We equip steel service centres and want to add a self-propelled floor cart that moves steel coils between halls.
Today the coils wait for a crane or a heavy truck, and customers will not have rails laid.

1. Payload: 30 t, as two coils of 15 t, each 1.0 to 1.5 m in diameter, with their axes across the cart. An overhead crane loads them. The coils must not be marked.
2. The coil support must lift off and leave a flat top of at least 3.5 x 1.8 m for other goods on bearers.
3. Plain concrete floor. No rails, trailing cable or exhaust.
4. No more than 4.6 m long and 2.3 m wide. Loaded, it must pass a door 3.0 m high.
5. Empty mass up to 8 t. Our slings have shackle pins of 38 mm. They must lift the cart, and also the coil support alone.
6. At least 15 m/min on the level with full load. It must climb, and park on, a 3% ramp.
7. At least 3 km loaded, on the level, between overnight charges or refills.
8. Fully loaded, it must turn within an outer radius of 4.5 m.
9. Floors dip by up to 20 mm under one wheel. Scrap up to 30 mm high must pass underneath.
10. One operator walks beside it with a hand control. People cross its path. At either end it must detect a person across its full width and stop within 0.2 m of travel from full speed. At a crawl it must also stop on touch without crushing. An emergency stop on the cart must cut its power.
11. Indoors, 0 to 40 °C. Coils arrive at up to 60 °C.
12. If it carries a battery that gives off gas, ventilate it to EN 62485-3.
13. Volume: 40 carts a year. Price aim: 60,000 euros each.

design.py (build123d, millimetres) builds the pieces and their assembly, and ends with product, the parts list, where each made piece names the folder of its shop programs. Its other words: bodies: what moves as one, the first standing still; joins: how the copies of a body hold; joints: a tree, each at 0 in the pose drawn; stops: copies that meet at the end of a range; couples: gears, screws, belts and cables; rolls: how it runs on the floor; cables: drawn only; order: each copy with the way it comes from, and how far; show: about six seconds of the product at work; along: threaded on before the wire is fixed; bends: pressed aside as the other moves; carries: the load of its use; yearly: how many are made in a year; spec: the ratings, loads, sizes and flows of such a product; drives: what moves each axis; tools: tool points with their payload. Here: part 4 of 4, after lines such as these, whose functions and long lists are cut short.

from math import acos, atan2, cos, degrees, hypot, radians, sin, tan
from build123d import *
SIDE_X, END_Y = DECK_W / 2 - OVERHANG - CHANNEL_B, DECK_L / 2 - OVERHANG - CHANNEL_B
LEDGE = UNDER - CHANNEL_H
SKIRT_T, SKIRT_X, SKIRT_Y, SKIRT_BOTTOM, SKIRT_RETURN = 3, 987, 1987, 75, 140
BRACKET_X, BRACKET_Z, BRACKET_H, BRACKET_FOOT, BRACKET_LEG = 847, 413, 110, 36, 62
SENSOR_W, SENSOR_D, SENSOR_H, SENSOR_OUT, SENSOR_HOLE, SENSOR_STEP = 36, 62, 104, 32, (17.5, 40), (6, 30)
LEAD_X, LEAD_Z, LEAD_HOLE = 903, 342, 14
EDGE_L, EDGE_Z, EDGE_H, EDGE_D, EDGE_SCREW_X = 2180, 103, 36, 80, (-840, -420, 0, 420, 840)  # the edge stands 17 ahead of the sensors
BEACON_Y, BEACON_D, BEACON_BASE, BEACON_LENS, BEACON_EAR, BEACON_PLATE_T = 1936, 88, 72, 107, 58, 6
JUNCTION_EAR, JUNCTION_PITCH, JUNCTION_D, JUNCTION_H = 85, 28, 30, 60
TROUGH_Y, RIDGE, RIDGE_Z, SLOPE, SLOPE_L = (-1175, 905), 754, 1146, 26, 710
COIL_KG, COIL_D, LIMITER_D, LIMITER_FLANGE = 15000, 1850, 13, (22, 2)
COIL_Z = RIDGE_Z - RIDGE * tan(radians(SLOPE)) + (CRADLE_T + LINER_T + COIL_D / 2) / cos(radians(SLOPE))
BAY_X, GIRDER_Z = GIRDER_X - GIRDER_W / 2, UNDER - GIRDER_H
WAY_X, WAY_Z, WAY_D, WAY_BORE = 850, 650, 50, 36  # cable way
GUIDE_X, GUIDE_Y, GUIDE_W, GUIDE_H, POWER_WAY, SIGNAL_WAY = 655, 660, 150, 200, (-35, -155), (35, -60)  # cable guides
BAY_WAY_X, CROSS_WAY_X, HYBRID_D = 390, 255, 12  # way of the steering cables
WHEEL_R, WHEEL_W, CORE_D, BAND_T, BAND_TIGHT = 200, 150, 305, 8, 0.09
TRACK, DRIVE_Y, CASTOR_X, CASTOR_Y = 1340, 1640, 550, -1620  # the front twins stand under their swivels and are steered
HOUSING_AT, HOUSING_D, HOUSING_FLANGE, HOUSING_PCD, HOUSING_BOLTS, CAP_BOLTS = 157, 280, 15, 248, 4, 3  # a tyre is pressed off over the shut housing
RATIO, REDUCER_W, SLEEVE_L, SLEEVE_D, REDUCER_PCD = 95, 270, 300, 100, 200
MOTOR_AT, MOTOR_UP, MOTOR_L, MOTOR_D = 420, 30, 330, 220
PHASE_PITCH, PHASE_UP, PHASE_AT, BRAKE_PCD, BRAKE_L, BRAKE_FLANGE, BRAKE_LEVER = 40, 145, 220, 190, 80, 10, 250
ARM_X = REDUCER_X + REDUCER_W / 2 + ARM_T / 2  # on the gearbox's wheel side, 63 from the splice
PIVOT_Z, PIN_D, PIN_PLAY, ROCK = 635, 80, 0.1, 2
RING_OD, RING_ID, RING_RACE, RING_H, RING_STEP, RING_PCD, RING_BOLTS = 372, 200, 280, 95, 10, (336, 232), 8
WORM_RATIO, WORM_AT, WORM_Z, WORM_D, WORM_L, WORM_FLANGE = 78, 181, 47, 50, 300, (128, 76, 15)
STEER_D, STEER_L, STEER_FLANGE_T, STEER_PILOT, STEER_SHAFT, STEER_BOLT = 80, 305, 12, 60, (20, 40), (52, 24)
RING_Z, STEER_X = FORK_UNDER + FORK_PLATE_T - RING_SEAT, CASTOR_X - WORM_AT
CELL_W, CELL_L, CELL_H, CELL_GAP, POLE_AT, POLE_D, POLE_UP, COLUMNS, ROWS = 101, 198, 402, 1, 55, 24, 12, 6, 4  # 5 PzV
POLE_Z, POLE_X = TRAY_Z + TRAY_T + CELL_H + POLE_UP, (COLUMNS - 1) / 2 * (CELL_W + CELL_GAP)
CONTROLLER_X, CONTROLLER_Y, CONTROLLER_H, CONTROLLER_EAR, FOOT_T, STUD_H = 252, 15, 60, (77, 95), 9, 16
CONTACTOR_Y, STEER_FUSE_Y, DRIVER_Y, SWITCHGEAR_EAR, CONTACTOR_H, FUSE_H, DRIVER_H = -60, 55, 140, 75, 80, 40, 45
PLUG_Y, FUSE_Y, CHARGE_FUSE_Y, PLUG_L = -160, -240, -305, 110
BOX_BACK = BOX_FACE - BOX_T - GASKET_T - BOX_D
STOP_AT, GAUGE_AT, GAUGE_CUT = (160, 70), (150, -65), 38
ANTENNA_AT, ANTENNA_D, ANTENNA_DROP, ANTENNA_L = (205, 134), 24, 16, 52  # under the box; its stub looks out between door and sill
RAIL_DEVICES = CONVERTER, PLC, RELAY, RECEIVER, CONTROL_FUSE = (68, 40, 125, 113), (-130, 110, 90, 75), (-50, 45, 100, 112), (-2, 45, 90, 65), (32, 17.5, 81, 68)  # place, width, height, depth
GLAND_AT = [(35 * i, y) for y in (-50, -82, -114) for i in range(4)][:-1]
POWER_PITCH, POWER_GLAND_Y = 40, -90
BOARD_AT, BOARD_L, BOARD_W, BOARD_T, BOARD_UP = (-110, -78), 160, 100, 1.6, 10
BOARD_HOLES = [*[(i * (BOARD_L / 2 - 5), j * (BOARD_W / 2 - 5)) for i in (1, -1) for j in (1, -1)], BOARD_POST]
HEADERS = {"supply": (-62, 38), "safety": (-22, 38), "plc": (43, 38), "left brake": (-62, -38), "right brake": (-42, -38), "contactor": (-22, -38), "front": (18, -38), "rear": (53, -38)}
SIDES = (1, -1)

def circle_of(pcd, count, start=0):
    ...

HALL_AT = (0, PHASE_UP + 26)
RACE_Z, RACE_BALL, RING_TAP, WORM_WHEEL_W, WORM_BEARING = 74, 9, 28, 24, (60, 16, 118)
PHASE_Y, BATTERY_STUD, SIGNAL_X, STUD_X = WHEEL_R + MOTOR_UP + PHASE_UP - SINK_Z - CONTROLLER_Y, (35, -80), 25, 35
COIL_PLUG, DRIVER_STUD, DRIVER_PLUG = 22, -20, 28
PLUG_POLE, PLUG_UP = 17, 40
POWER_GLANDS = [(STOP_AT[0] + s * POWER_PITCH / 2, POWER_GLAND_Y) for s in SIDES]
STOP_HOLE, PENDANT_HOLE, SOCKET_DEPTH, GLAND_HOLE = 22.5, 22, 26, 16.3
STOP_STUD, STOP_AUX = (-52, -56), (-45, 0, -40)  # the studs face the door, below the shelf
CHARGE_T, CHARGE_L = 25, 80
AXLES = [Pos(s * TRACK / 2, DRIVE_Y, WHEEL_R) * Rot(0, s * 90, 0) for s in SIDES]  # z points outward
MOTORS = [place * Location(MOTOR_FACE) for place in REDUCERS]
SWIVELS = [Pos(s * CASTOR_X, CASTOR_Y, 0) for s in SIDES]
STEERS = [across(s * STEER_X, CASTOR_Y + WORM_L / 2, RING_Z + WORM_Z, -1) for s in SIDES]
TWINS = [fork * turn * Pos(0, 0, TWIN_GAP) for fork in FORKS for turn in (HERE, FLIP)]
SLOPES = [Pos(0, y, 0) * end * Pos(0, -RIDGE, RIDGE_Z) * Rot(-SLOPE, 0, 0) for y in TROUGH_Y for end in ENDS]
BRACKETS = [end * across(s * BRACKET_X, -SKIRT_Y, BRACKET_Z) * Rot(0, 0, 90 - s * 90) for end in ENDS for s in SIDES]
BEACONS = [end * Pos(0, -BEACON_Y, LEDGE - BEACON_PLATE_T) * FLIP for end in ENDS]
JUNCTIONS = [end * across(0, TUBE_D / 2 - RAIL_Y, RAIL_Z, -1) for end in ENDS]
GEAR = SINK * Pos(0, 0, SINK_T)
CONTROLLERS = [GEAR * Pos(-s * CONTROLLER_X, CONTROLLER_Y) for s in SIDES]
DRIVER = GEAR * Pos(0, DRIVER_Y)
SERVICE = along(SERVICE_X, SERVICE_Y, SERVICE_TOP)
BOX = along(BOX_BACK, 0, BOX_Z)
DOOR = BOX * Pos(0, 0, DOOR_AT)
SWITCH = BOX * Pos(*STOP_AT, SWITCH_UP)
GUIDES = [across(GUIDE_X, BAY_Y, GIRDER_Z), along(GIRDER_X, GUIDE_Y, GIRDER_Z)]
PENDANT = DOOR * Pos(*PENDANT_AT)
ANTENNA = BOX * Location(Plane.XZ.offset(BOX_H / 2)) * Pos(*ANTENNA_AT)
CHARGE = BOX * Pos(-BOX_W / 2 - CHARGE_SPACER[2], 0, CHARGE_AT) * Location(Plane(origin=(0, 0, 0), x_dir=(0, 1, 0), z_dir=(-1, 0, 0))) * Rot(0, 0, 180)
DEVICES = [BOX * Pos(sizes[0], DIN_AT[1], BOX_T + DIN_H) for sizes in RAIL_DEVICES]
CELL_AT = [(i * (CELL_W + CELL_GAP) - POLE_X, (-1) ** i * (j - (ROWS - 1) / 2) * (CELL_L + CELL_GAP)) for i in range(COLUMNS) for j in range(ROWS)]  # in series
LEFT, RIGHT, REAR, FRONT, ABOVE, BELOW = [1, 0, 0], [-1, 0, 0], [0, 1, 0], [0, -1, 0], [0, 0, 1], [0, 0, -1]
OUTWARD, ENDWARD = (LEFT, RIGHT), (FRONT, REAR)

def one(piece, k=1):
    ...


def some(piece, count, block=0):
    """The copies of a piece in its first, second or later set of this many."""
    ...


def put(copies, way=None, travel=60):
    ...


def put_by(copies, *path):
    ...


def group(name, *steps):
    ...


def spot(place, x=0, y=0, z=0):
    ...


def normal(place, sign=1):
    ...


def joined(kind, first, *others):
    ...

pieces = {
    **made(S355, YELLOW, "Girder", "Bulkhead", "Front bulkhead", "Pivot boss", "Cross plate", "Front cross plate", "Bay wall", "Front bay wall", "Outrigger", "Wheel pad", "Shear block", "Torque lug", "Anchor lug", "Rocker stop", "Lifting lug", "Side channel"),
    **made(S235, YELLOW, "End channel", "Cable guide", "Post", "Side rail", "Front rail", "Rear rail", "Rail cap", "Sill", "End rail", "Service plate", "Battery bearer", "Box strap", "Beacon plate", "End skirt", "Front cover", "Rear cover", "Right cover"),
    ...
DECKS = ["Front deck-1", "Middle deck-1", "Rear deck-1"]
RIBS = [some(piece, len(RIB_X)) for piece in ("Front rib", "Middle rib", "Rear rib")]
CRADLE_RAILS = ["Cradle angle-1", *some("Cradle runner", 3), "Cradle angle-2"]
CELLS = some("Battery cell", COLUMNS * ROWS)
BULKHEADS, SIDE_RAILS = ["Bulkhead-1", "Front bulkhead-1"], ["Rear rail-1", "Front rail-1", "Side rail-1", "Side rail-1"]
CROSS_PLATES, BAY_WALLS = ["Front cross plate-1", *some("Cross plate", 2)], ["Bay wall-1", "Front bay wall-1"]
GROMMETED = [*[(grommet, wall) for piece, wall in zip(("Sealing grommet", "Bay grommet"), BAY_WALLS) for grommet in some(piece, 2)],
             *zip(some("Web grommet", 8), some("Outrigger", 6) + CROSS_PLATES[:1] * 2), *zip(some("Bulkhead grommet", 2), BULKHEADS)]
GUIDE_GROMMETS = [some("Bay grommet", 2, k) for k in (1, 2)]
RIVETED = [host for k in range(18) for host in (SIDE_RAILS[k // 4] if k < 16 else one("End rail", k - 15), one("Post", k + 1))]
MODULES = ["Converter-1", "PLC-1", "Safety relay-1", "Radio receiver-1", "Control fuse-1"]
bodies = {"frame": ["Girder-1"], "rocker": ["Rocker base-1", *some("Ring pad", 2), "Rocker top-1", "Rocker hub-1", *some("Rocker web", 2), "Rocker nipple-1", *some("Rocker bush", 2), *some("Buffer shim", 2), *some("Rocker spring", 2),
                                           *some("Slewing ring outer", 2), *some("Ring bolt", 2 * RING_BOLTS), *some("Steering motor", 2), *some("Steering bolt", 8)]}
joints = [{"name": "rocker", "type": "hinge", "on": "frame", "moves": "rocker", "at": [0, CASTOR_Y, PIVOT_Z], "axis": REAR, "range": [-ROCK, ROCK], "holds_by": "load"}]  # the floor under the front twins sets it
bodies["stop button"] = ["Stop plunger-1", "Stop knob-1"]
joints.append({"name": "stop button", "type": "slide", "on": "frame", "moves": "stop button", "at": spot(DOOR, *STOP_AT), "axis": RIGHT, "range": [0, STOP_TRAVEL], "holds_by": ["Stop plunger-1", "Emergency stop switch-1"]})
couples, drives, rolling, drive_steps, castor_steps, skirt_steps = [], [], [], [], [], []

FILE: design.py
# All welds are MAG fillets, but for the butt seams of the deck and of the rocker's flange, whose roots are ground out from the second side. The sill is welded from behind, so the covers lie flat.
joins = [
    *joined("weld", "Middle deck-1", "Front deck-1", "Rear deck-1", *some("Box strap", 2)),
    *joined("weld", "Front deck-1", "End channel-1", CROSS_PLATES[0], *BULKHEADS),
    *[[stop, bulkhead, "weld"] for stop in some("Rocker stop", 2) for bulkhead in BULKHEADS],
    *[[rail, post, "weld"] for k, rail in enumerate(SIDE_RAILS) for post in some("Post", 4, k)],
    ["Rail cap-1", "Front rail-1", "weld"], ["Rail cap-2", "Rear rail-1", "weld"],
    *joined("weld", "Sill-1", *SIDE_RAILS[:2]), *joined("weld", "End rail-1", *SIDE_RAILS[1:3]), *joined("weld", "End rail-2", *SIDE_RAILS[::2]), *joined("weld", "Service plate-1", *some("Outrigger", 2)),
    *joined("weld", "Rear deck-1", "End channel-2", CROSS_PLATES[-1]),
    *[[lug, plate, "weld"] for lug in (*some("Torque lug", 2), *some("Anchor lug", 2)) for plate in CROSS_PLATES[1:]],
    *joined("weld", "Rocker base-1", *some("Rocker web", 2)), *joined("weld", "Rocker top-1", *some("Rocker web", 2)), *joined("weld", "Rocker hub-1", *some("Rocker web", 2)),
    *[[pad, plate, "weld"] for pad in some("Ring pad", 2) for plate in ("Rocker base-1", *some("Rocker web", 2))],
    *joined("press", "Rocker hub-1", *some("Rocker bush", 2)),
    *[[rib, rail, "weld"] for row in RIBS for rib, rail in zip(row, CRADLE_RAILS)],
    *joined("weld", "Cradle wall-1", *CRADLE_RAILS, *RIBS[0], "Slope plate-1"), *joined("weld", "Cradle wall-2", *CRADLE_RAILS, *RIBS[2], "Rear cap-1"),
    *joined("weld", "Middle cap-1", *RIBS[1]), *joined("weld", "Rear cap-1", *RIBS[2]),
    *[[one("Slope plate", k + 1), rib, "weld"] for k, row in enumerate((0, 1, 1, 2)) for rib in RIBS[row]],
    *joined("weld", "Battery tray-1", *some("Tray end", 2)), *joined("rests", "Battery tray-1", *CELLS),
    *[[grommet, wall, "snap"] for grommet, wall in GROMMETED],
    ["Cable guide-1", "Outrigger-3", "weld"], ["Cable guide-2", "Girder-1", "weld"], ["Switch shelf-1", "Control box-1", "weld"],
    *joined("snap", "Cable guide-1", *GUIDE_GROMMETS[0]), *joined("snap", "Cable guide-2", *GUIDE_GROMMETS[1]), ["Stop grommet-1", "Box door-1", "snap"],
    *[[nut, host, "crimp"] for nut, host in zip(some("Rivet nut", len(RIVETED)), RIVETED)],
    *joined("press", "Control box-1", *some("Clinch nut", 4), *some("Charging nut", 2), *some("Rail stud", 2), *some("Standoff", len(BOARD_HOLES))), *joined("press", "Box door-1", *some("Pendant nut", 2)),
    *joined("crimp", "Control box-1", *some("Door nut", 4)), *[[module, "Device rail-1", "snap"] for module in MODULES],
    ["Door gasket-1", "Box door-1", "glue"], ["Battery gauge-1", "Box door-1", "snap"],
]

for i, (s, side) in enumerate(zip(SIDES, ("left", "right"))):
    n, outer, inner = i + 1, 2 * i + 1, 2 * i + 2
    out, inward, end = OUTWARD[i], OUTWARD[1 - i], ENDWARD[i]
    wheel, rotor_name, swivel, worm_name = f"{side} wheel", f"{side} rotor", f"{side} swivel", f"{side} worm"
    bodies[wheel] = [*[one(piece, n) for piece in ("Wheel shaft", "Seal sleeve", "Drive stub", "End washer", "Stub bolt", "Reducer output")], *some("Stub key", 3, i), one("Stub key", 6 + n),
                     *[copy for piece in ("Drive core", "Tyre band", "Tyre", "Wheel key", "Roller bearing inner", "Locknut") for copy in some(piece, 2, i)]]
    bodies[rotor_name] = [one(piece, n) for piece in ("Motor rotor", "Reducer input", "Brake disc")]
    bodies[swivel] = [*[one(piece, n) for piece in ("Slewing ring inner", "Fork plate", "Castor axle")], *some("Fork tie", 2, i), one("Keeper", n + 1), one("Axle spacer", 4 + n), *some("Keeper bolt", 2, n),
                      *some("Fork bolt", RING_BOLTS, i), *some("Fork leg", 2, i), *some("Ball bearing inner", 4, i), *some("Axle spacer", 2, i), *some("End spacer", 2, i)]
    bodies[worm_name] = [one("Slewing worm", n), one("Steering shaft", n)]
    joints += [{"name": wheel, "type": "hinge", "on": "frame", "moves": wheel, "at": spot(AXLES[i]), "axis": LEFT},
               {"name": rotor_name, "type": "hinge", "on": "frame", "moves": rotor_name, "at": spot(MOTORS[i]), "axis": REAR},
               {"name": swivel, "type": "hinge", "on": "rocker", "moves": swivel, "at": spot(SWIVELS[i], z=RING_Z + RACE_Z), "axis": ABOVE},
               {"name": worm_name, "type": "hinge", "on": "rocker", "moves": worm_name, "at": spot(STEERS[i]), "axis": REAR}]
    couples.append({"follows": rotor_name, "drive": wheel, "ratio": RATIO, "between": [one("Reducer input", n), one("Reducer output", n)], "unit": True})
    drives.append({"joint": wheel, "by": [one("Motor stator", n), one("Motor rotor", n)], "rated": 2800, "peak": 4200, "speed": 94, "brake": True})
    # Twisting a loaded twin at rest takes 3000 N m at a friction of 0.7; the worm passes 40% of the gearmotor's torque.
    couples.append({"follows": worm_name, "drive": swivel, "ratio": WORM_RATIO, "between": [one("Slewing worm", n), one("Slewing ring inner", n)], "unit": True})
    drives.append({"joint": swivel, "by": [one("Steering motor", n), one("Steering shaft", n)], "rated": 3400, "peak": 5400, "speed": 5.7})
    rolling.append([wheel, *some("Tyre", 2, i)])

    joins += [
        *joined("weld", one("Girder", n), "Bulkhead-1", "End channel-2", *CROSS_PLATES, *BAY_WALLS, *some("Outrigger", 6, i), one("Wheel pad", n), *DECKS),
        *joined("weld", one("Side channel", n), *BULKHEADS, *some("End channel", 2), *some("Outrigger", 6, i), *some("Lifting lug", 2, i), *DECKS),
        *joined("weld", one("Wheel pad", n), *some("Outrigger", 6, i)[-2:], *some("Shear block", 2, i)),
        *joined("weld", one("Side channel", n), *[p for k, p in enumerate(some("Post", 8, i)) if k % 4 < 3]),
        *joined("weld", one("End channel", n), one("Post", 8 - 4 * i), one("Post", 12 + 4 * i), one("Post", 17 + i), one("Beacon plate", n)),
        [one("End rail", n), one("Post", 17 + i), "weld"], [BULKHEADS[i], one("Pivot boss", n), "weld"],
        *joined("weld", one("Battery bearer", n), *BAY_WALLS),
        *joined("weld", one("Cradle angle", n), *some("Cradle eye", 2, i), *some("Locating pin", 2, i)),
        [one("Cradle eye", outer), RIBS[2][-i], "weld"], [one("Cradle eye", inner), RIBS[0][-i], "weld"],
        *joined("weld", one("Bogie plate", n), *some("Hanger", 2, i)),
        *joined("weld", one("Fork plate", n), *some("Fork leg", 2, i), *some("Fork tie", 2, i)), *[[tie, leg, "weld"] for tie in some("Fork tie", 2, i) for leg in some("Fork leg", 2, i)],
        *joined("press", one("Wheel shaft", n), *some("Drive core", 2, i), *some("Roller bearing inner", 2, i), one("Drive stub", n)),
        *[[one(a, k), one(b, k), "press"] for k in (outer, inner) for a, b in (("Tyre band", "Drive core"), ("Wheel seal", "Bearing housing"))],
        [one("Stub seal", n), one("Seal cap", n), "press"], [one("Arm bush shell", n), one("Torque arm", n), "press"], *joined("press", one("End skirt", n), *some("Bracket nut", 4, i)),
        *[[grommet, one("End skirt", n), "snap"] for grommet in some("Lead grommet", 2, i)],
    ]

    drive_steps += [
        *[group(f"drive wheel {k}", put(one("Drive core", k)), put([one("Tyre band", k), one("Tyre", k)], out, 170)) for k in (outer, inner)],
        *[group(f"housing {k}", put(one("Bearing housing", k)), put(one("Wheel seal", k), way, 80)) for k, way in ((outer, out), (inner, inward))],
        group(f"seal cap {n}", put(one("Seal cap", n)), put(one("Stub seal", n), out)),
        group(f"arm {n}", put(one("Torque arm", n)), put([one(piece, n) for piece in ("Arm bush shell", "Arm bush", "Arm bush core")], inward)),
        group(f"gearbox {n}", put([one(piece, n) for piece in ("Reducer case", "Reducer output", "Reducer input")]), put(f"@arm {n}", out), put(some("Arm bolt", 4, i), out)),
        group(f"stub {n}", put(one("Drive stub", n)), put(some("Stub key", 3, i), [0, 0, -s], 40), put(one("Stub key", 6 + n), [0, 0, s], 40)),
        group(f"bogie {n}", put(one("Bogie plate", n)), put(some("Hanger", 2, i), BELOW)),
        group(f"wheelset {n}", put(one("Wheel shaft", n)), put(f"@stub {n}", inward, 120),
              put(one("Wheel key", inner), [0, 0, -s], 40), put(f"@drive wheel {inner}", out, 420), put(one("Wheel key", outer), [0, 0, -s], 40), put(f"@drive wheel {outer}", out, 270), put(one("Seal sleeve", n), out, 120),
              *[step for k, way in ((outer, out), (inner, inward)) for step in (
                  put(f"@housing {k}", way, 460), put([one("Roller bearing inner", k), one("Roller bearing outer", k)], way, 440), put(one("Locknut", k), way, 390))],
              put(one("Blind cap", n), out), put(f"@seal cap {n}", inward, 390), put(one("Grease nipple", outer), out, 20), put(one("Grease nipple", inner), inward, 20),
              put(some("Cap bolt", CAP_BOLTS, outer - 1), out), put(some("Cap bolt", CAP_BOLTS, inner - 1), inward)),
        group(f"drive {n}", put(f"@bogie {n}"), put(f"@wheelset {n}", BELOW, 260),
              put(some("Housing bolt", HOUSING_BOLTS, outer - 1), out), put(some("Housing bolt", HOUSING_BOLTS, inner - 1), inward),
              put(f"@gearbox {n}", inward, 350), put(one("End washer", n), inward), put(one("Stub bolt", n), inward, 520),
              put([one("Motor stator", n), one("Motor rotor", n)], FRONT, 100), put(some("Motor bolt", 4, i), FRONT),
              put([one("Brake body", n), one("Brake disc", n)], FRONT), put(some("Brake screw", 4, i), FRONT, 40)),
        put(f"@drive {n}", BELOW, 620), put(some("Bogie bolt", 4, i), BELOW, 80),
        *[put_by(one(piece, n), [-s * ARM_X, 0, 0], [0, 100, 0], [0, 0, -600]) for piece in ("Arm sleeve", "Arm pin bolt")],
    ]

    for k, way in ((outer, LEFT), (inner, RIGHT)):
        twin, first, second = f"castor wheel {k}", 2 * k - 1, 2 * k
        bodies[twin] = [one("Castor core", k), one("Tyre band", 4 + k), one("Tyre", 4 + k), one("Race spacer", k), one("Circlip", k), *some("Ball bearing outer", 2, k - 1)]
        joints.append({"name": twin, "type": "hinge", "on": swivel, "moves": twin, "at": spot(TWINS[k - 1], z=WHEEL_W / 2), "axis": LEFT})
        rolling.append([twin, one("Tyre", 4 + k)])
        joins += joined("press", one("Castor core", k), one("Tyre band", 4 + k), *some("Ball bearing outer", 2, k - 1))
        castor_steps.append(group(twin, put(one("Castor core", k)), put([one("Tyre band", 4 + k), one("Tyre", 4 + k)], way, 170),
                                  put([one("Ball bearing inner", first), one("Ball bearing outer", first)], way, 140), put([one("Race spacer", k), one("Axle spacer", k)], way, 120),
                                  put([one("Ball bearing inner", second), one("Ball bearing outer", second)], way), put(one("Circlip", k), way, 30), put(one("End spacer", k), way, 30)))
    castor_steps += [
        group(f"twins {n}", put(f"@castor wheel {outer}"), put(one("Axle spacer", 4 + n), RIGHT), put(f"@castor wheel {inner}", RIGHT)),
        group(f"fork {n}", put(one("Fork plate", n)), put(some("Fork leg", 2, i), BELOW), put(some("Fork tie", 2, i), BELOW, 100)),
    ]

    skirt_steps += [
        *[group(f"sensor {k}", put(one("Sensor bracket", k)), put([one("Obstacle sensor", k), one("Sensor window", k)], end),
                put(some("Sensor screw", 2, k - 1), normal(BRACKETS[k - 1] * Location(Plane.YZ), -1)), put(some("Sensor nut", 2, k - 1), normal(BRACKETS[k - 1] * Location(Plane.YZ)), 20)) for k in (outer, inner)],
        group(f"skirt {n}", put(one("End skirt", n)), put(some("Bracket nut", 4, i), ENDWARD[1 - i], 20), put(some("Lead grommet", 2, i), end, 20), put(f"@sensor {outer}", end), put(f"@sensor {inner}", end), put(some("Bracket screw", 4, i), end, 80),
              put([one("Edge carrier", n), one("Safety edge", n)], end), put(some("Edge screw", 5, i), ENDWARD[1 - i], 30)),
        put([one("Beacon base", n), one("Beacon lens", n)], end, 120), put(some("Beacon screw", 2, i), BELOW, 20),
        put(one("Junction box", n), ENDWARD[1 - i], 40), put(some("Junction screw", 2, i), ENDWARD[1 - i], 20),
        put(f"@skirt {n}", end, 200), put(some("Cover screw", 2, 16 + i), end), put(some("Skirt shim", 2, i), BELOW, 400),
    ]

order = [
    *[group(f"pad {i + 1}", put(one("Wheel pad", i + 1)), put(some("Shear block", 2, i), BELOW)) for i in (0, 1)],
    group("frame", put(some("Girder", 2)), put([*CROSS_PLATES, *BAY_WALLS], ABOVE, 700), put([*some("Torque lug", 2), *some("Anchor lug", 2)], ABOVE, 260), put(some("Battery bearer", 2), BELOW),
          put("Bulkhead-1", FRONT), put("Pivot boss-1", FRONT, 90),
          *[step for i in (0, 1) for step in (put(some("Outrigger", 6, i), OUTWARD[i]), put(f"@pad {i + 1}", BELOW),
                                              put(one("Side channel", i + 1), OUTWARD[i]), put(some("Lifting lug", 2, i), OUTWARD[i], 100))],
          put("Front bulkhead-1", ABOVE, 320), put("Pivot boss-2", REAR, 90), put("End channel-1", FRONT), put("End channel-2", REAR),
          *[put(deck, ABOVE) for deck in DECKS], put(some("Rocker stop", 2), BELOW, 320), put([*some("Box strap", 2), *some("Beacon plate", 2), *some("Cable guide", 2)], BELOW), put("Service plate-1", BELOW, 140),
          put(some("Post", 18), BELOW), put(SIDE_RAILS[:3], BELOW), put("Rail cap-1", REAR, 20), put("Rail cap-2", FRONT, 20), put([*some("End rail", 2), "Sill-1"], BELOW, 140)),
    put("@frame"),
    put(some("Rivet nut", 16), LEFT, 20), put(some("Rivet nut", 16, 1), RIGHT, 20), put(some("Rivet nut", 2, 16), FRONT, 20), put(some("Rivet nut", 2, 17), REAR, 20),
    put([grommet for grommet, _ in GROMMETED], REAR, 50), put(GUIDE_GROMMETS[0], FRONT, 30), put(GUIDE_GROMMETS[1], LEFT, 30),
    group("power plate", put("Heat sink plate-1"), put([*some("Motor controller", 2), "Main contactor-1", "Steering fuse-1", "Steering driver-1"], REAR), put(some("Gear screw", 14), REAR)),
    put("@power plate", REAR, 200), put(some("Sink bolt", 4), REAR),
    put(["Battery plug-1", "Main fuse-1", "Charging fuse-1"], LEFT, 200), put(some("Service screw", 6), LEFT, 200),
    *drive_steps,
    *castor_steps,
    group("rocker flange", put("Rocker base-1"), put(some("Ring pad", 2), BELOW)),
    group("rocker", put("@rocker flange"), put(some("Rocker web", 2), ABOVE), put("Rocker hub-1", REAR, 340), put("Rocker top-1", ABOVE), put("Rocker bush-1", REAR, 100), put("Rocker bush-2", FRONT, 100), put("Rocker nipple-1", BELOW),
          *[step for i in (0, 1) for step in (
              put([one(piece, i + 1) for piece in ("Slewing ring inner", "Slewing ring outer", "Slewing worm")], BELOW), put(some("Ring bolt", RING_BOLTS, i), ABOVE, 200),
              put(one("Buffer shim", i + 1), ABOVE, 160), put(one("Rocker spring", i + 1), ABOVE, 160), put([one("Steering motor", i + 1), one("Steering shaft", i + 1)], REAR), put(some("Steering bolt", 4, i), REAR, 40),
              put(f"@fork {i + 1}", BELOW), put(some("Fork bolt", RING_BOLTS, i), BELOW), put(f"@twins {i + 1}", BELOW, 320),
              put(one("Castor axle", i + 1), LEFT, 420), put(one("Keeper", i + 2), ABOVE, 30), put(some("Keeper bolt", 2, i + 1), LEFT, 40))]),
    put("@rocker", BELOW, 720), put("Rocker pin-1", REAR, 500), put_by("Keeper-1", [0, 0, 15], [0, 100, 0], [0, 0, -720]), put_by(some("Keeper bolt", 2), [0, 100, 0], [0, 0, -700]),
    group("door", put("Box door-1"), put(some("Pendant nut", 2), RIGHT, 40), put("Door gasket-1", RIGHT), put("Stop grommet-1", LEFT), put("Battery gauge-1", LEFT), put("Pendant socket-1", LEFT), put(some("Pendant screw", 2), LEFT, 30)),
    group("control box", put("Control box-1"), put(some("Clinch nut", 4), LEFT, 200), put("Switch shelf-1", LEFT), put([*some("Standoff", len(BOARD_HOLES)), *some("Rail stud", 2)], RIGHT, 20),
          put(some("Door nut", 2), REAR, 20), put(some("Door nut", 2, 1), FRONT, 20), put(some("Charging nut", 2), REAR, 20),
          put([*some("Signal gland", len(GLAND_AT)), *some("Power gland", 2)], RIGHT, 30), put([*some("Signal gland nut", len(GLAND_AT)), *some("Power gland nut", 2)], LEFT, 200),
          put("Device rail-1", LEFT, 200), put(some("Rail nut", 2), LEFT, 200), put("Interface board-1", LEFT, 200), put(some("Board screw", len(BOARD_HOLES)), LEFT, 200), put(MODULES, LEFT, 200),
          put("Socket spacer-1", FRONT), put("Charging socket-1", FRONT), put(some("Charging screw", 2), FRONT),
          put_by(["Emergency stop switch-1", "Stop plunger-1"], [0, 0, -100], [130, 0, 0]), put("Stop nut-1", LEFT, 80)),
    put("@control box", LEFT, 340), put(some("Box bolt", 4), RIGHT, 30), put("Antenna-1", BELOW, 200), put_by("Antenna nut-1", [0, 0, 15], [140, 0, 0]),
    put("@door", LEFT, 120), put_by(some("Door screw", 2), [0, 20, 0], [100, 0, 0]), put_by(some("Door screw", 2, 1), [0, -20, 0], [100, 0, 0]), put("Stop knob-1", LEFT),
    group("battery", put("Battery tray-1"), put(some("Tray end", 2), ABOVE, 400), put(CELLS, ABOVE, 480)),
    put("@battery", ABOVE, 660), put(some("Tray bolt", 4), ABOVE, 660),
    put(some("Hatch", 2), ABOVE), put(some("Hatch screw", 8), ABOVE),
    *skirt_steps,
    group("front cover", put("Front cover-1"), put("Rating plate-1", LEFT), put(some("Plate screw", 4), LEFT)),
    put("@front cover", LEFT), put("Rear cover-1", LEFT), put(some("Right cover", 2), RIGHT), put(some("Cover screw", 16), LEFT), put(some("Cover screw", 16, 1), RIGHT),
    group("cradle", put(CRADLE_RAILS), put("Cradle wall-1", FRONT), put("Cradle wall-2", REAR), put([rib for row in RIBS for rib in row], ABOVE, 340),
          put(some("Locating pin", 4), BELOW, 100), put(some("Cradle eye", 2), LEFT, 100), put(some("Cradle eye", 2, 1), RIGHT, 100), put(["Middle cap-1", "Rear cap-1"], ABOVE),
          *[step for k, slope in enumerate(SLOPES) for step in (put(one("Slope plate", k + 1), normal(slope)), put(some("Liner", 2, k), normal(slope)),
                                                               put(some("Liner sleeve", 8, k), normal(slope)), put(some("Liner screw", 8, k), normal(slope)))]),
    put("@cradle", ABOVE, 100),
    *[step for n, s in ((1, 1), (2, -1)) for step in (put_by(one("Cradle bolt", n), [0, 0, -70], [120 * s, 0, 0]), put_by(one("Cradle nut", n), [0, 0, 40], [120 * s, 0, 0]))],
]

# Supply rails, and what hangs on them
#   48 V, 65 A loaded on the level, 230 A rated, 350 A for 10 s: 24 cells -> battery plug -> 250 A fuse -> emergency stop switch -> main contactor -> both motor controllers; 50 mm2.
#     Each motor: its own controller (150 A, 300 A peak), three phases of 25 mm2; its Hall sensors: a five-core lead to the same controller.
#     Steering, 2 x 25 A: main contactor -> 63 A fuse -> steering driver, 10 mm2; each gearmotor and its encoder: one hybrid cable from that driver.
#     Charging socket: behind the main fuse and a 100 A fuse of its own, 50 mm2. Its pilot contacts: a PLC input, which bars driving while the plug is in.
#     Converter, battery gauge and key line: behind the emergency stop switch and a 10 A fuse. The key line precharges all three drivers; the PLC closes the contactor once they report 90%.
#   24 V, 6.7 A of the converter's 10: converter -> interface board, where each branch has a fuse that this converter can blow:
#     4 A for each brake (2.3 A); 2 A each for the contactor's coil (0.6 A), for PLC, safety relay and receiver (0.6 A), and for the six-core trunk to each end's junction box (0.5 A).
#     Beacons: transistor Q4. Handset and pendant: PLC inputs. Speed of each drive wheel and angle of each swivel: CAN, from the PLC through the three drivers.
#   Safety relay. Inputs: the stop switch's two auxiliary contacts, the handset's stop, each safety edge, all four obstacle sensors, the contactor's mirror contact (no restart if it has welded),
#     and from the PLC reset and direction: after a reset, a pressed edge is muted only for creeping away from it.
#     First contact, 24 V safe, 5.2 A: left and right brake (Q1, Q2) and the contactor's coil (Q3). Second contact: safe torque off of all three drivers.
#     Third contact: full speed; while it is open, both motor controllers hold the cart to a creep of 4 m/min.
#   Stopping. Each coil is clamped at 40 V, so relay and brakes take 0.07 s; at worst (one front coil, friction 0.4) the cart then slows at 0.95 m/s2.
#     From 20 m/min that is 82, far more than a safety edge gives, so there the obstacle sensors stop the cart: they are set to 2 m, and their fans cover the whole width from 1.44 m ahead.
#     The wedge between them is entered only through a fan. After power-up, or once a fan is crossed, the third contact stays open for that direction until 1.5 m are crept with both fans clear.
#     From a creep the cart stops 15 after an edge is touched, with its 8 of trip travel: the rubber gives 34, and the sensors stand 17 behind its tip.
#     In the front trough a coil of over 1750 would stand out ahead of the sensors, so such a coil rides in the rear one.
# Terminal lugs, boots and the ties between the leads of a bundle are left out, and a multi-core lead ends at one point of its plug
POWER_D, PHASE_D, TRUNK_D, LEAD_D, SIGNAL_D, WIRE_D, BEND = 14, 11, 9, 8, 6, 4, 3.4


def cable(d, colour, *way, ends_on="frame"):
    """Straight runs between these corners, each rounded to BEND diameters."""
    way = [Vector(*p) for p in way]
    runs = [b - a for a, b in zip(way, way[1:])]
    through = [("frame", way[0], runs[0])]
    for corner, before, after in zip(way[1:], runs, runs[1:]):
        cut = BEND * d * tan(radians(before.get_angle(after)) / 2)
        through += [("frame", corner - before.normalized() * cut, before), ("frame", corner + after.normalized() * cut, after)]
    through.append((ends_on, way[-1], runs[-1]))
    return {"d": d, "finish": f"{colour} rubber", "through": [[body, [round(v, 1) for v in p], [round(v, 3) for v in run.normalized()]] for body, p, run in through]}


def with_x(p, x):
    return Vector(x, p.Y, p.Z)


def with_y(p, y):
    return Vector(p.X, y, p.Z)


def with_z(p, z):
    return Vector(p.X, p.Y, z)


def loop(start, end, y):
    """On the power plate: rearward, across, and back onto a terminal."""
    return [start, with_y(start, y), with_y(end, y), end]


def arch(start, end, height):
    """Inside the control box: toward the door, across, and back onto a terminal."""
    return [start, with_x(start, BOX_BACK + height), with_x(end, BOX_BACK + height), end]


def header(name):
    return spot(BOX * Pos(*BOARD_AT, BOARD_UP + BOARD_T), *HEADERS[name])


def terminal(k, row, x=0):
    _, _, height, depth = RAIL_DEVICES[k]
    return spot(DEVICES[k], x, row * (height / 2 - 12), depth)


def leaving(k, target, height, lane):
    """From a terminal in the control box out through a gland, to a lane behind the box."""
    gland = spot(BOX, *GLAND_AT[k])
    return [*arch(target, gland, height)[:3], with_x(gland, lane)]


def guided(way, offset, end, drop):
    """From behind the box through both cable guides; this far short of its end it leaves the bundle."""
    first, second = (spot(guide, way[0] + offset[0], way[1] + offset[1]) for guide in GUIDES)
    return [with_y(first, first.Y - 90), with_y(first, second.Y), with_x(second, end.X + drop), with_y(end, second.Y), end]


def to_the_rear(k, target, height, end):
    way = guided(SIGNAL_WAY, circle_of(24, 8)[k - 3], end, 60)
    inside = leaving(k, target, height, way[0].X)
    return [*inside, with_z(inside[-1], way[0].Z), *way[1:]]


def heavy(colour, k, end, drop, *start):
    way = guided(POWER_WAY, circle_of(18, 3, 90)[k], end, drop)
    return cable(POWER_D, colour, *start, with_x(start[-1], way[0].X), *way)


def socket(i, k):
    """The junction box's k-th plug from the cart's left."""
    return spot(JUNCTIONS[i], SIDES[i] * (k - 2) * JUNCTION_PITCH, JUNCTION_H / 2 + 12, JUNCTION_D / 2)


def into(plug, z):
    return [(plug.X, plug.Y, z), plug]


PLUG_IN, PLUG_OUT = ([spot(SERVICE, s * PLUG_L / 2, PLUG_Y - j * PLUG_POLE, PLUG_UP) for j in SIDES] for s in SIDES)
(FUSE_OUT, FUSE_IN), (CHARGE_FUSE_IN, CHARGE_FUSE_OUT) = ([spot(SERVICE, s * STUD_X, y, FUSE_H + STUD_H) for s in SIDES] for y in (FUSE_Y, CHARGE_FUSE_Y))
STEER_FUSE_OUT, STEER_FUSE_IN = (spot(GEAR, -s * STUD_X, STEER_FUSE_Y, FUSE_H + STUD_H) for s in SIDES)
CONTACT_IN, CONTACT_OUT = (spot(GEAR, -s * STUD_X, CONTACTOR_Y, CONTACTOR_H + STUD_H) for s in SIDES)
CONTACT_COIL, CONTACT_MIRROR = (spot(GEAR, 0, CONTACTOR_Y + s * COIL_PLUG, CONTACTOR_H + STUD_H) for s in SIDES)
PLUS, MINUS = ([spot(place, j * s * BATTERY_STUD[0], BATTERY_STUD[1], CONTROLLER_H + STUD_H) for s, place in zip(SIDES, CONTROLLERS)] for j in SIDES)
SIGNALS = [[spot(place, x - s * SIGNAL_X, 0, CONTROLLER_H + STUD_H) for x in (-12, -4, 4, 12)] for s, place in zip(SIDES, CONTROLLERS)]
DRIVER_PLUS, DRIVER_MINUS = (spot(DRIVER, -s * STUD_X, DRIVER_STUD, DRIVER_H + STUD_H) for s in SIDES)
STOP_OUT, STOP_IN = (spot(SWITCH, s * POWER_PITCH / 2, STOP_STUD[0] - 9, STOP_STUD[1] + STUD_H / 2) for s in SIDES)
OUT_GLAND, IN_GLAND = (spot(BOX, *p) for p in POWER_GLANDS)
AUX, KEY_STUD = spot(SWITCH, *STOP_AUX), spot(SWITCH, POWER_PITCH / 2, STOP_STUD[0], STOP_STUD[1] + STUD_H)
POLES = [Vector(s * POLE_X, CELL_AT[0][1] - POLE_AT, POLE_Z + POLE_UP) for s in SIDES]
CHARGE_MINUS, CHARGE_PILOT, CHARGE_PLUS = sorted((spot(CHARGE, x, -CHARGE_L / 2, CHARGE_T / 2) for x in (-14, 0, 14)), key=lambda p: -p.Z)
GAUGE_BACK, PENDANT_BACK, ANTENNA_BACK = spot(DOOR, *GAUGE_AT, -40), spot(PENDANT, z=-SOCKET_DEPTH), spot(ANTENNA, z=-10)
PILOT_WAY = leaving(2, terminal(1, -1, 20), 124, BOX_BACK - 45)

cables = [
    # The battery's leads pass under the open side of its bay, so they and their half of the plug lift out with the tray.
    cable(POWER_D, "red", POLES[0], with_z(POLES[0], 600), (365, POLES[0].Y, 600), (365, POLES[0].Y, PLUG_IN[0].Z), with_y(PLUG_IN[0], POLES[0].Y), PLUG_IN[0]),
    cable(POWER_D, "black", POLES[1], with_z(POLES[1], 620), (390, -325, 620), (390, -325, PLUG_IN[1].Z), with_y(PLUG_IN[1], -325), PLUG_IN[1]),
    cable(POWER_D, "red", PLUG_OUT[0], with_y(PLUG_OUT[0], -720), (940, -720, PLUG_OUT[0].Z), with_x(FUSE_IN, 940), FUSE_IN),
    cable(POWER_D, "red", FUSE_OUT, with_x(FUSE_OUT, 920), (920, -390, FUSE_OUT.Z), (655, -390, FUSE_OUT.Z), (655, -200, IN_GLAND.Z), with_x(IN_GLAND, 655), with_z(STOP_IN, IN_GLAND.Z), STOP_IN),
    heavy("red", 2, CONTACT_IN, 120, STOP_OUT, with_z(STOP_OUT, OUT_GLAND.Z)),
    heavy("black", 1, MINUS[0] - Vector(0, 0, 7), 120, PLUG_OUT[1], with_y(PLUG_OUT[1], -830), Vector(740, -830, 330)),
    cable(POWER_D, "red", CONTACT_OUT, with_y(CONTACT_OUT, 660), (60, 660, 150), with_y(PLUS[0], 660), PLUS[0]),
    cable(POWER_D, "red", *loop(CONTACT_OUT, PLUS[1], 600)),
    cable(POWER_D, "black", *loop(MINUS[1], MINUS[0], 740)),

    cable(POWER_D, "red", FUSE_OUT - Vector(6, 0, 10), CHARGE_FUSE_IN - Vector(6, 0, -10)),
    cable(POWER_D, "red", CHARGE_FUSE_OUT, with_x(CHARGE_FUSE_OUT, 920), (920, -400, CHARGE_FUSE_OUT.Z), (790, -400, CHARGE_FUSE_OUT.Z), with_x(CHARGE_PLUS, 790), CHARGE_PLUS),
    heavy("black", 0, MINUS[0] + Vector(0, 0, 7), 100, CHARGE_MINUS),
    cable(WIRE_D, "grey", *PILOT_WAY, with_z(PILOT_WAY[-1], CHARGE_PILOT.Z), with_x(CHARGE_PILOT, PILOT_WAY[-1].X), CHARGE_PILOT),

    cable(LEAD_D, "red", *loop(CONTACT_OUT, STEER_FUSE_IN, 575)),
    cable(LEAD_D, "red", *loop(STEER_FUSE_OUT, DRIVER_PLUS, 545)),
    cable(LEAD_D, "black", DRIVER_MINUS, with_y(DRIVER_MINUS, 570), (-120, 570, DRIVER_MINUS.Z), (-120, 570, 260), with_y(MINUS[1], 570), MINUS[1]),

    cable(SIGNAL_D, "grey", *to_the_rear(5, terminal(1, -1), 112, SIGNALS[0][0])),  # CAN
    cable(WIRE_D, "red", *to_the_rear(6, terminal(4, 1, 3), 132, SIGNALS[0][1])),  # key line
    cable(WIRE_D, "yellow", *to_the_rear(7, terminal(2, -1, 14), 140, SIGNALS[0][2])),  # safe torque off and speed limit
    *[cable(SIGNAL_D, "grey", *loop(plug[3], spot(DRIVER, -s * 7, 0, DRIVER_H + STUD_H), 595)) for s, plug in zip(SIDES, SIGNALS)],  # all three, on to the other drivers
    cable(SIGNAL_D, "grey", *to_the_rear(8, header("contactor"), 75, CONTACT_COIL)),
    cable(WIRE_D, "yellow", *to_the_rear(9, terminal(2, -1, 7), 156, CONTACT_MIRROR)),
    cable(WIRE_D, "black", *to_the_rear(10, terminal(0, -1, 12), 166, MINUS[0])),

    cable(WIRE_D, "yellow", AUX, with_y(AUX, AUX.Y - 18), *arch(with_y(AUX, AUX.Y - 18), terminal(2, 1, 14), 166)[1:]),  # stop switch to safety relay
    cable(SIGNAL_D, "yellow", *arch(terminal(1, 1, 22), terminal(2, 1, -14), 145)),  # reset, direction and the relay's state
    cable(WIRE_D, "red", *arch(KEY_STUD, terminal(4, -1), 135)),
    cable(WIRE_D, "red", *arch(terminal(4, 1, -3), terminal(0, 1), 160)),
    cable(WIRE_D, "grey", GAUGE_BACK, with_x(GAUGE_BACK, BOX_BACK + 118), spot(BOX, 100, -25, 118), spot(BOX, 100, -25, 150), *arch(GAUGE_BACK, terminal(0, -1), 150)[2:]),
    cable(SIGNAL_D, "grey", *arch(terminal(0, -1, -12), header("supply"), 150)),
    cable(TRUNK_D, "grey", *arch(terminal(2, -1, -10), header("safety"), 161)),
    cable(SIGNAL_D, "grey", *arch(terminal(1, -1, -30), header("plc"), 120)),
    cable(SIGNAL_D, "grey", *arch(terminal(3, 1, 10), terminal(1, 1), 152)),
    cable(WIRE_D, "grey", *arch(terminal(3, 1, -10), terminal(2, 1), 138)),
    cable(WIRE_D, "black", ANTENNA_BACK, ANTENNA_BACK + Vector(0, 0, 20), *arch(ANTENNA_BACK, terminal(3, -1), ANTENNA_AT[1])[2:]),
    cable(SIGNAL_D, "grey", *arch(PENDANT_BACK, terminal(1, -1, -45), 120)),
]

for k, ((x0, y0), (x1, y1)) in enumerate(zip(CELL_AT, CELL_AT[1:])):  # links from pole to pole
    way = (-1) ** (k // ROWS)
    start, end = Vector(x0, y0 + way * POLE_AT, POLE_Z), Vector(x1, y1 + way * POLE_AT * (1 if x1 != x0 else -1), POLE_Z)
    rim = (end - start).normalized() * POLE_D / 2
    cables.append(cable(POWER_D, "black", start + rim, end - rim))

for i, s in enumerate(SIDES):  # left and right drive
    for k in (-1, 0, 1):
        start, end = spot(CONTROLLERS[i], -k * PHASE_PITCH, PHASE_Y, CONTROLLER_H + STUD_H), spot(MOTORS[i], k * PHASE_PITCH, PHASE_UP, PHASE_AT)
        cables.append(cable(PHASE_D, "orange", start, with_y(start, 700), (start.X, 800, start.Z - 20), with_y(end, 900), end))
    hall, start = spot(MOTORS[i], *HALL_AT, PHASE_AT), spot(CONTROLLERS[i], s * SIGNAL_X, 0, CONTROLLER_H + STUD_H)
    steer, tail = spot(DRIVER, -s * STUD_X, DRIVER_PLUG, DRIVER_H + STUD_H), spot(STEERS[i], z=STEER_L)
    cables += [
        cable(SIGNAL_D, "grey", start, with_y(start, 740), (start.X + s * 5, 770, hall.Z + 10), with_y(hall, 900), hall),
        cable(SIGNAL_D, "grey", *to_the_rear(3 + i, header(("left brake", "right brake")[i]), 105 - 12 * i, spot(MOTORS[i], 0, 65, MOTOR_L + BRAKE_L))),
        cable(HYBRID_D, "orange", steer, with_y(steer, 560), (steer.X, 560, WAY_Z), (s * BAY_WAY_X, 560, WAY_Z), (s * BAY_WAY_X, -500, WAY_Z), (s * CROSS_WAY_X, -700, WAY_Z),
              (s * CROSS_WAY_X, -860, WAY_Z), with_y(tail, tail.Y + 130), tail, ends_on="rocker"),
    ]

for i, (e, sag) in enumerate(((-1, 50), (1, 66))):  # front and rear end
    inside, run = leaving(i, header(("front", "rear")[i]), 62 - 12 * i, BOX_BACK - 70), socket(i, 0).Y
    riser, lamp = inside[-1], spot(BEACONS[i], 0, -BEACON_D / 2, BEACON_BASE / 2)
    edge = Vector(930, e * (SKIRT_Y + 30), EDGE_Z - EDGE_H / 2 + 2)
    cables += [
        cable(TRUNK_D, "grey", *inside, (riser.X, riser.Y, WAY_Z), (WAY_X, riser.Y, WAY_Z), (WAY_X, e * (END_Y - 20), WAY_Z), (WAY_X, e * (END_Y - 20), LEDGE), (WAY_X, e * (END_Y + 35), GIRDER_Z), (WAY_X, e * (END_Y + 35), 290), (WAY_X - 130, run, 290), *into(socket(i, 1), 290)),
        cable(SIGNAL_D, "black", edge, (edge.X, edge.Y, sag), (edge.X + 12, e * (END_Y + 20), sag), (edge.X - 10, e * (END_Y + 20), 262), (WAY_X - 130, run, 262), *into(socket(i, 0), 262)),
        cable(SIGNAL_D, "black", lamp, with_y(lamp, e * 1868), (socket(i, 3).X, e * 1868, 280), *into(socket(i, 3), 280)),
    ]
    for s, k in zip(SIDES, (2, 4)):
        foot = Vector(s * (BRACKET_X - 10), e * (SKIRT_Y + 50), BRACKET_Z - SENSOR_H / 2)
        cables.append(cable(LEAD_D, "black", foot, (foot.X, foot.Y, 326), (s * LEAD_X, e * (SKIRT_Y + 32), LEAD_Z), (s * LEAD_X, run, LEAD_Z), (s * 780, run, 318), *into(socket(i, k), 318)))

# To pivot about the left drive wheel, each front twin is set square to the line from that wheel.
PIVOT_TURN = {f"{side} swivel": round(degrees(atan2(DRIVE_Y - CASTOR_Y, TRACK / 2 - s * CASTOR_X))) for s, side in zip(SIDES, ("left", "right"))}

product = {
    "name": "30 t trackless coil transfer cart",
    "yearly": 40,
    "pieces": pieces,
    "bodies": bodies,
    "joins": joins,
    "joints": joints,
    "stops": [{"joint": "rocker", "at": -ROCK, "between": ["Rocker web-1", "Rocker stop-1"]}, {"joint": "rocker", "at": ROCK, "between": ["Rocker web-1", "Rocker stop-2"]}],
    "bends": [[one("Rocker spring", n), one("Rocker stop", n)] for n in (1, 2)],
    "couples": couples,
    "drives": drives,
    "rolls": {"along": FRONT, "wheels": rolling},
    "tools": [{"on": "Middle cap-1", "at": [0, sum(TROUGH_Y) / 2, COIL_Z], "payload_kg": 2 * COIL_KG}],
    "carries": [{"on": some("Liner", 2, k), "newtons": round(COIL_KG * 9.81 / 2 / cos(radians(SLOPE)), -2), "way": normal(slope, -1)} for k, slope in enumerate(SLOPES)],
    "cables": cables,
    "order": order,
    "show": [
        {"light": True, "seconds": 0.5},
        {"move": {"roll": 800}, "seconds": 2.5},
        {"move": PIVOT_TURN, "seconds": 1.5},
        {"move": {swivel: 0 for swivel in PIVOT_TURN}, "seconds": 1.5},
        {"move": {"roll": 0}, "seconds": 2.5},
    ],
    "spec": {"size": [2 * (SKIRT_Y + EDGE_D), None, 1175], "grams": 7000000, "volts": 48, "watts": 12000},
}
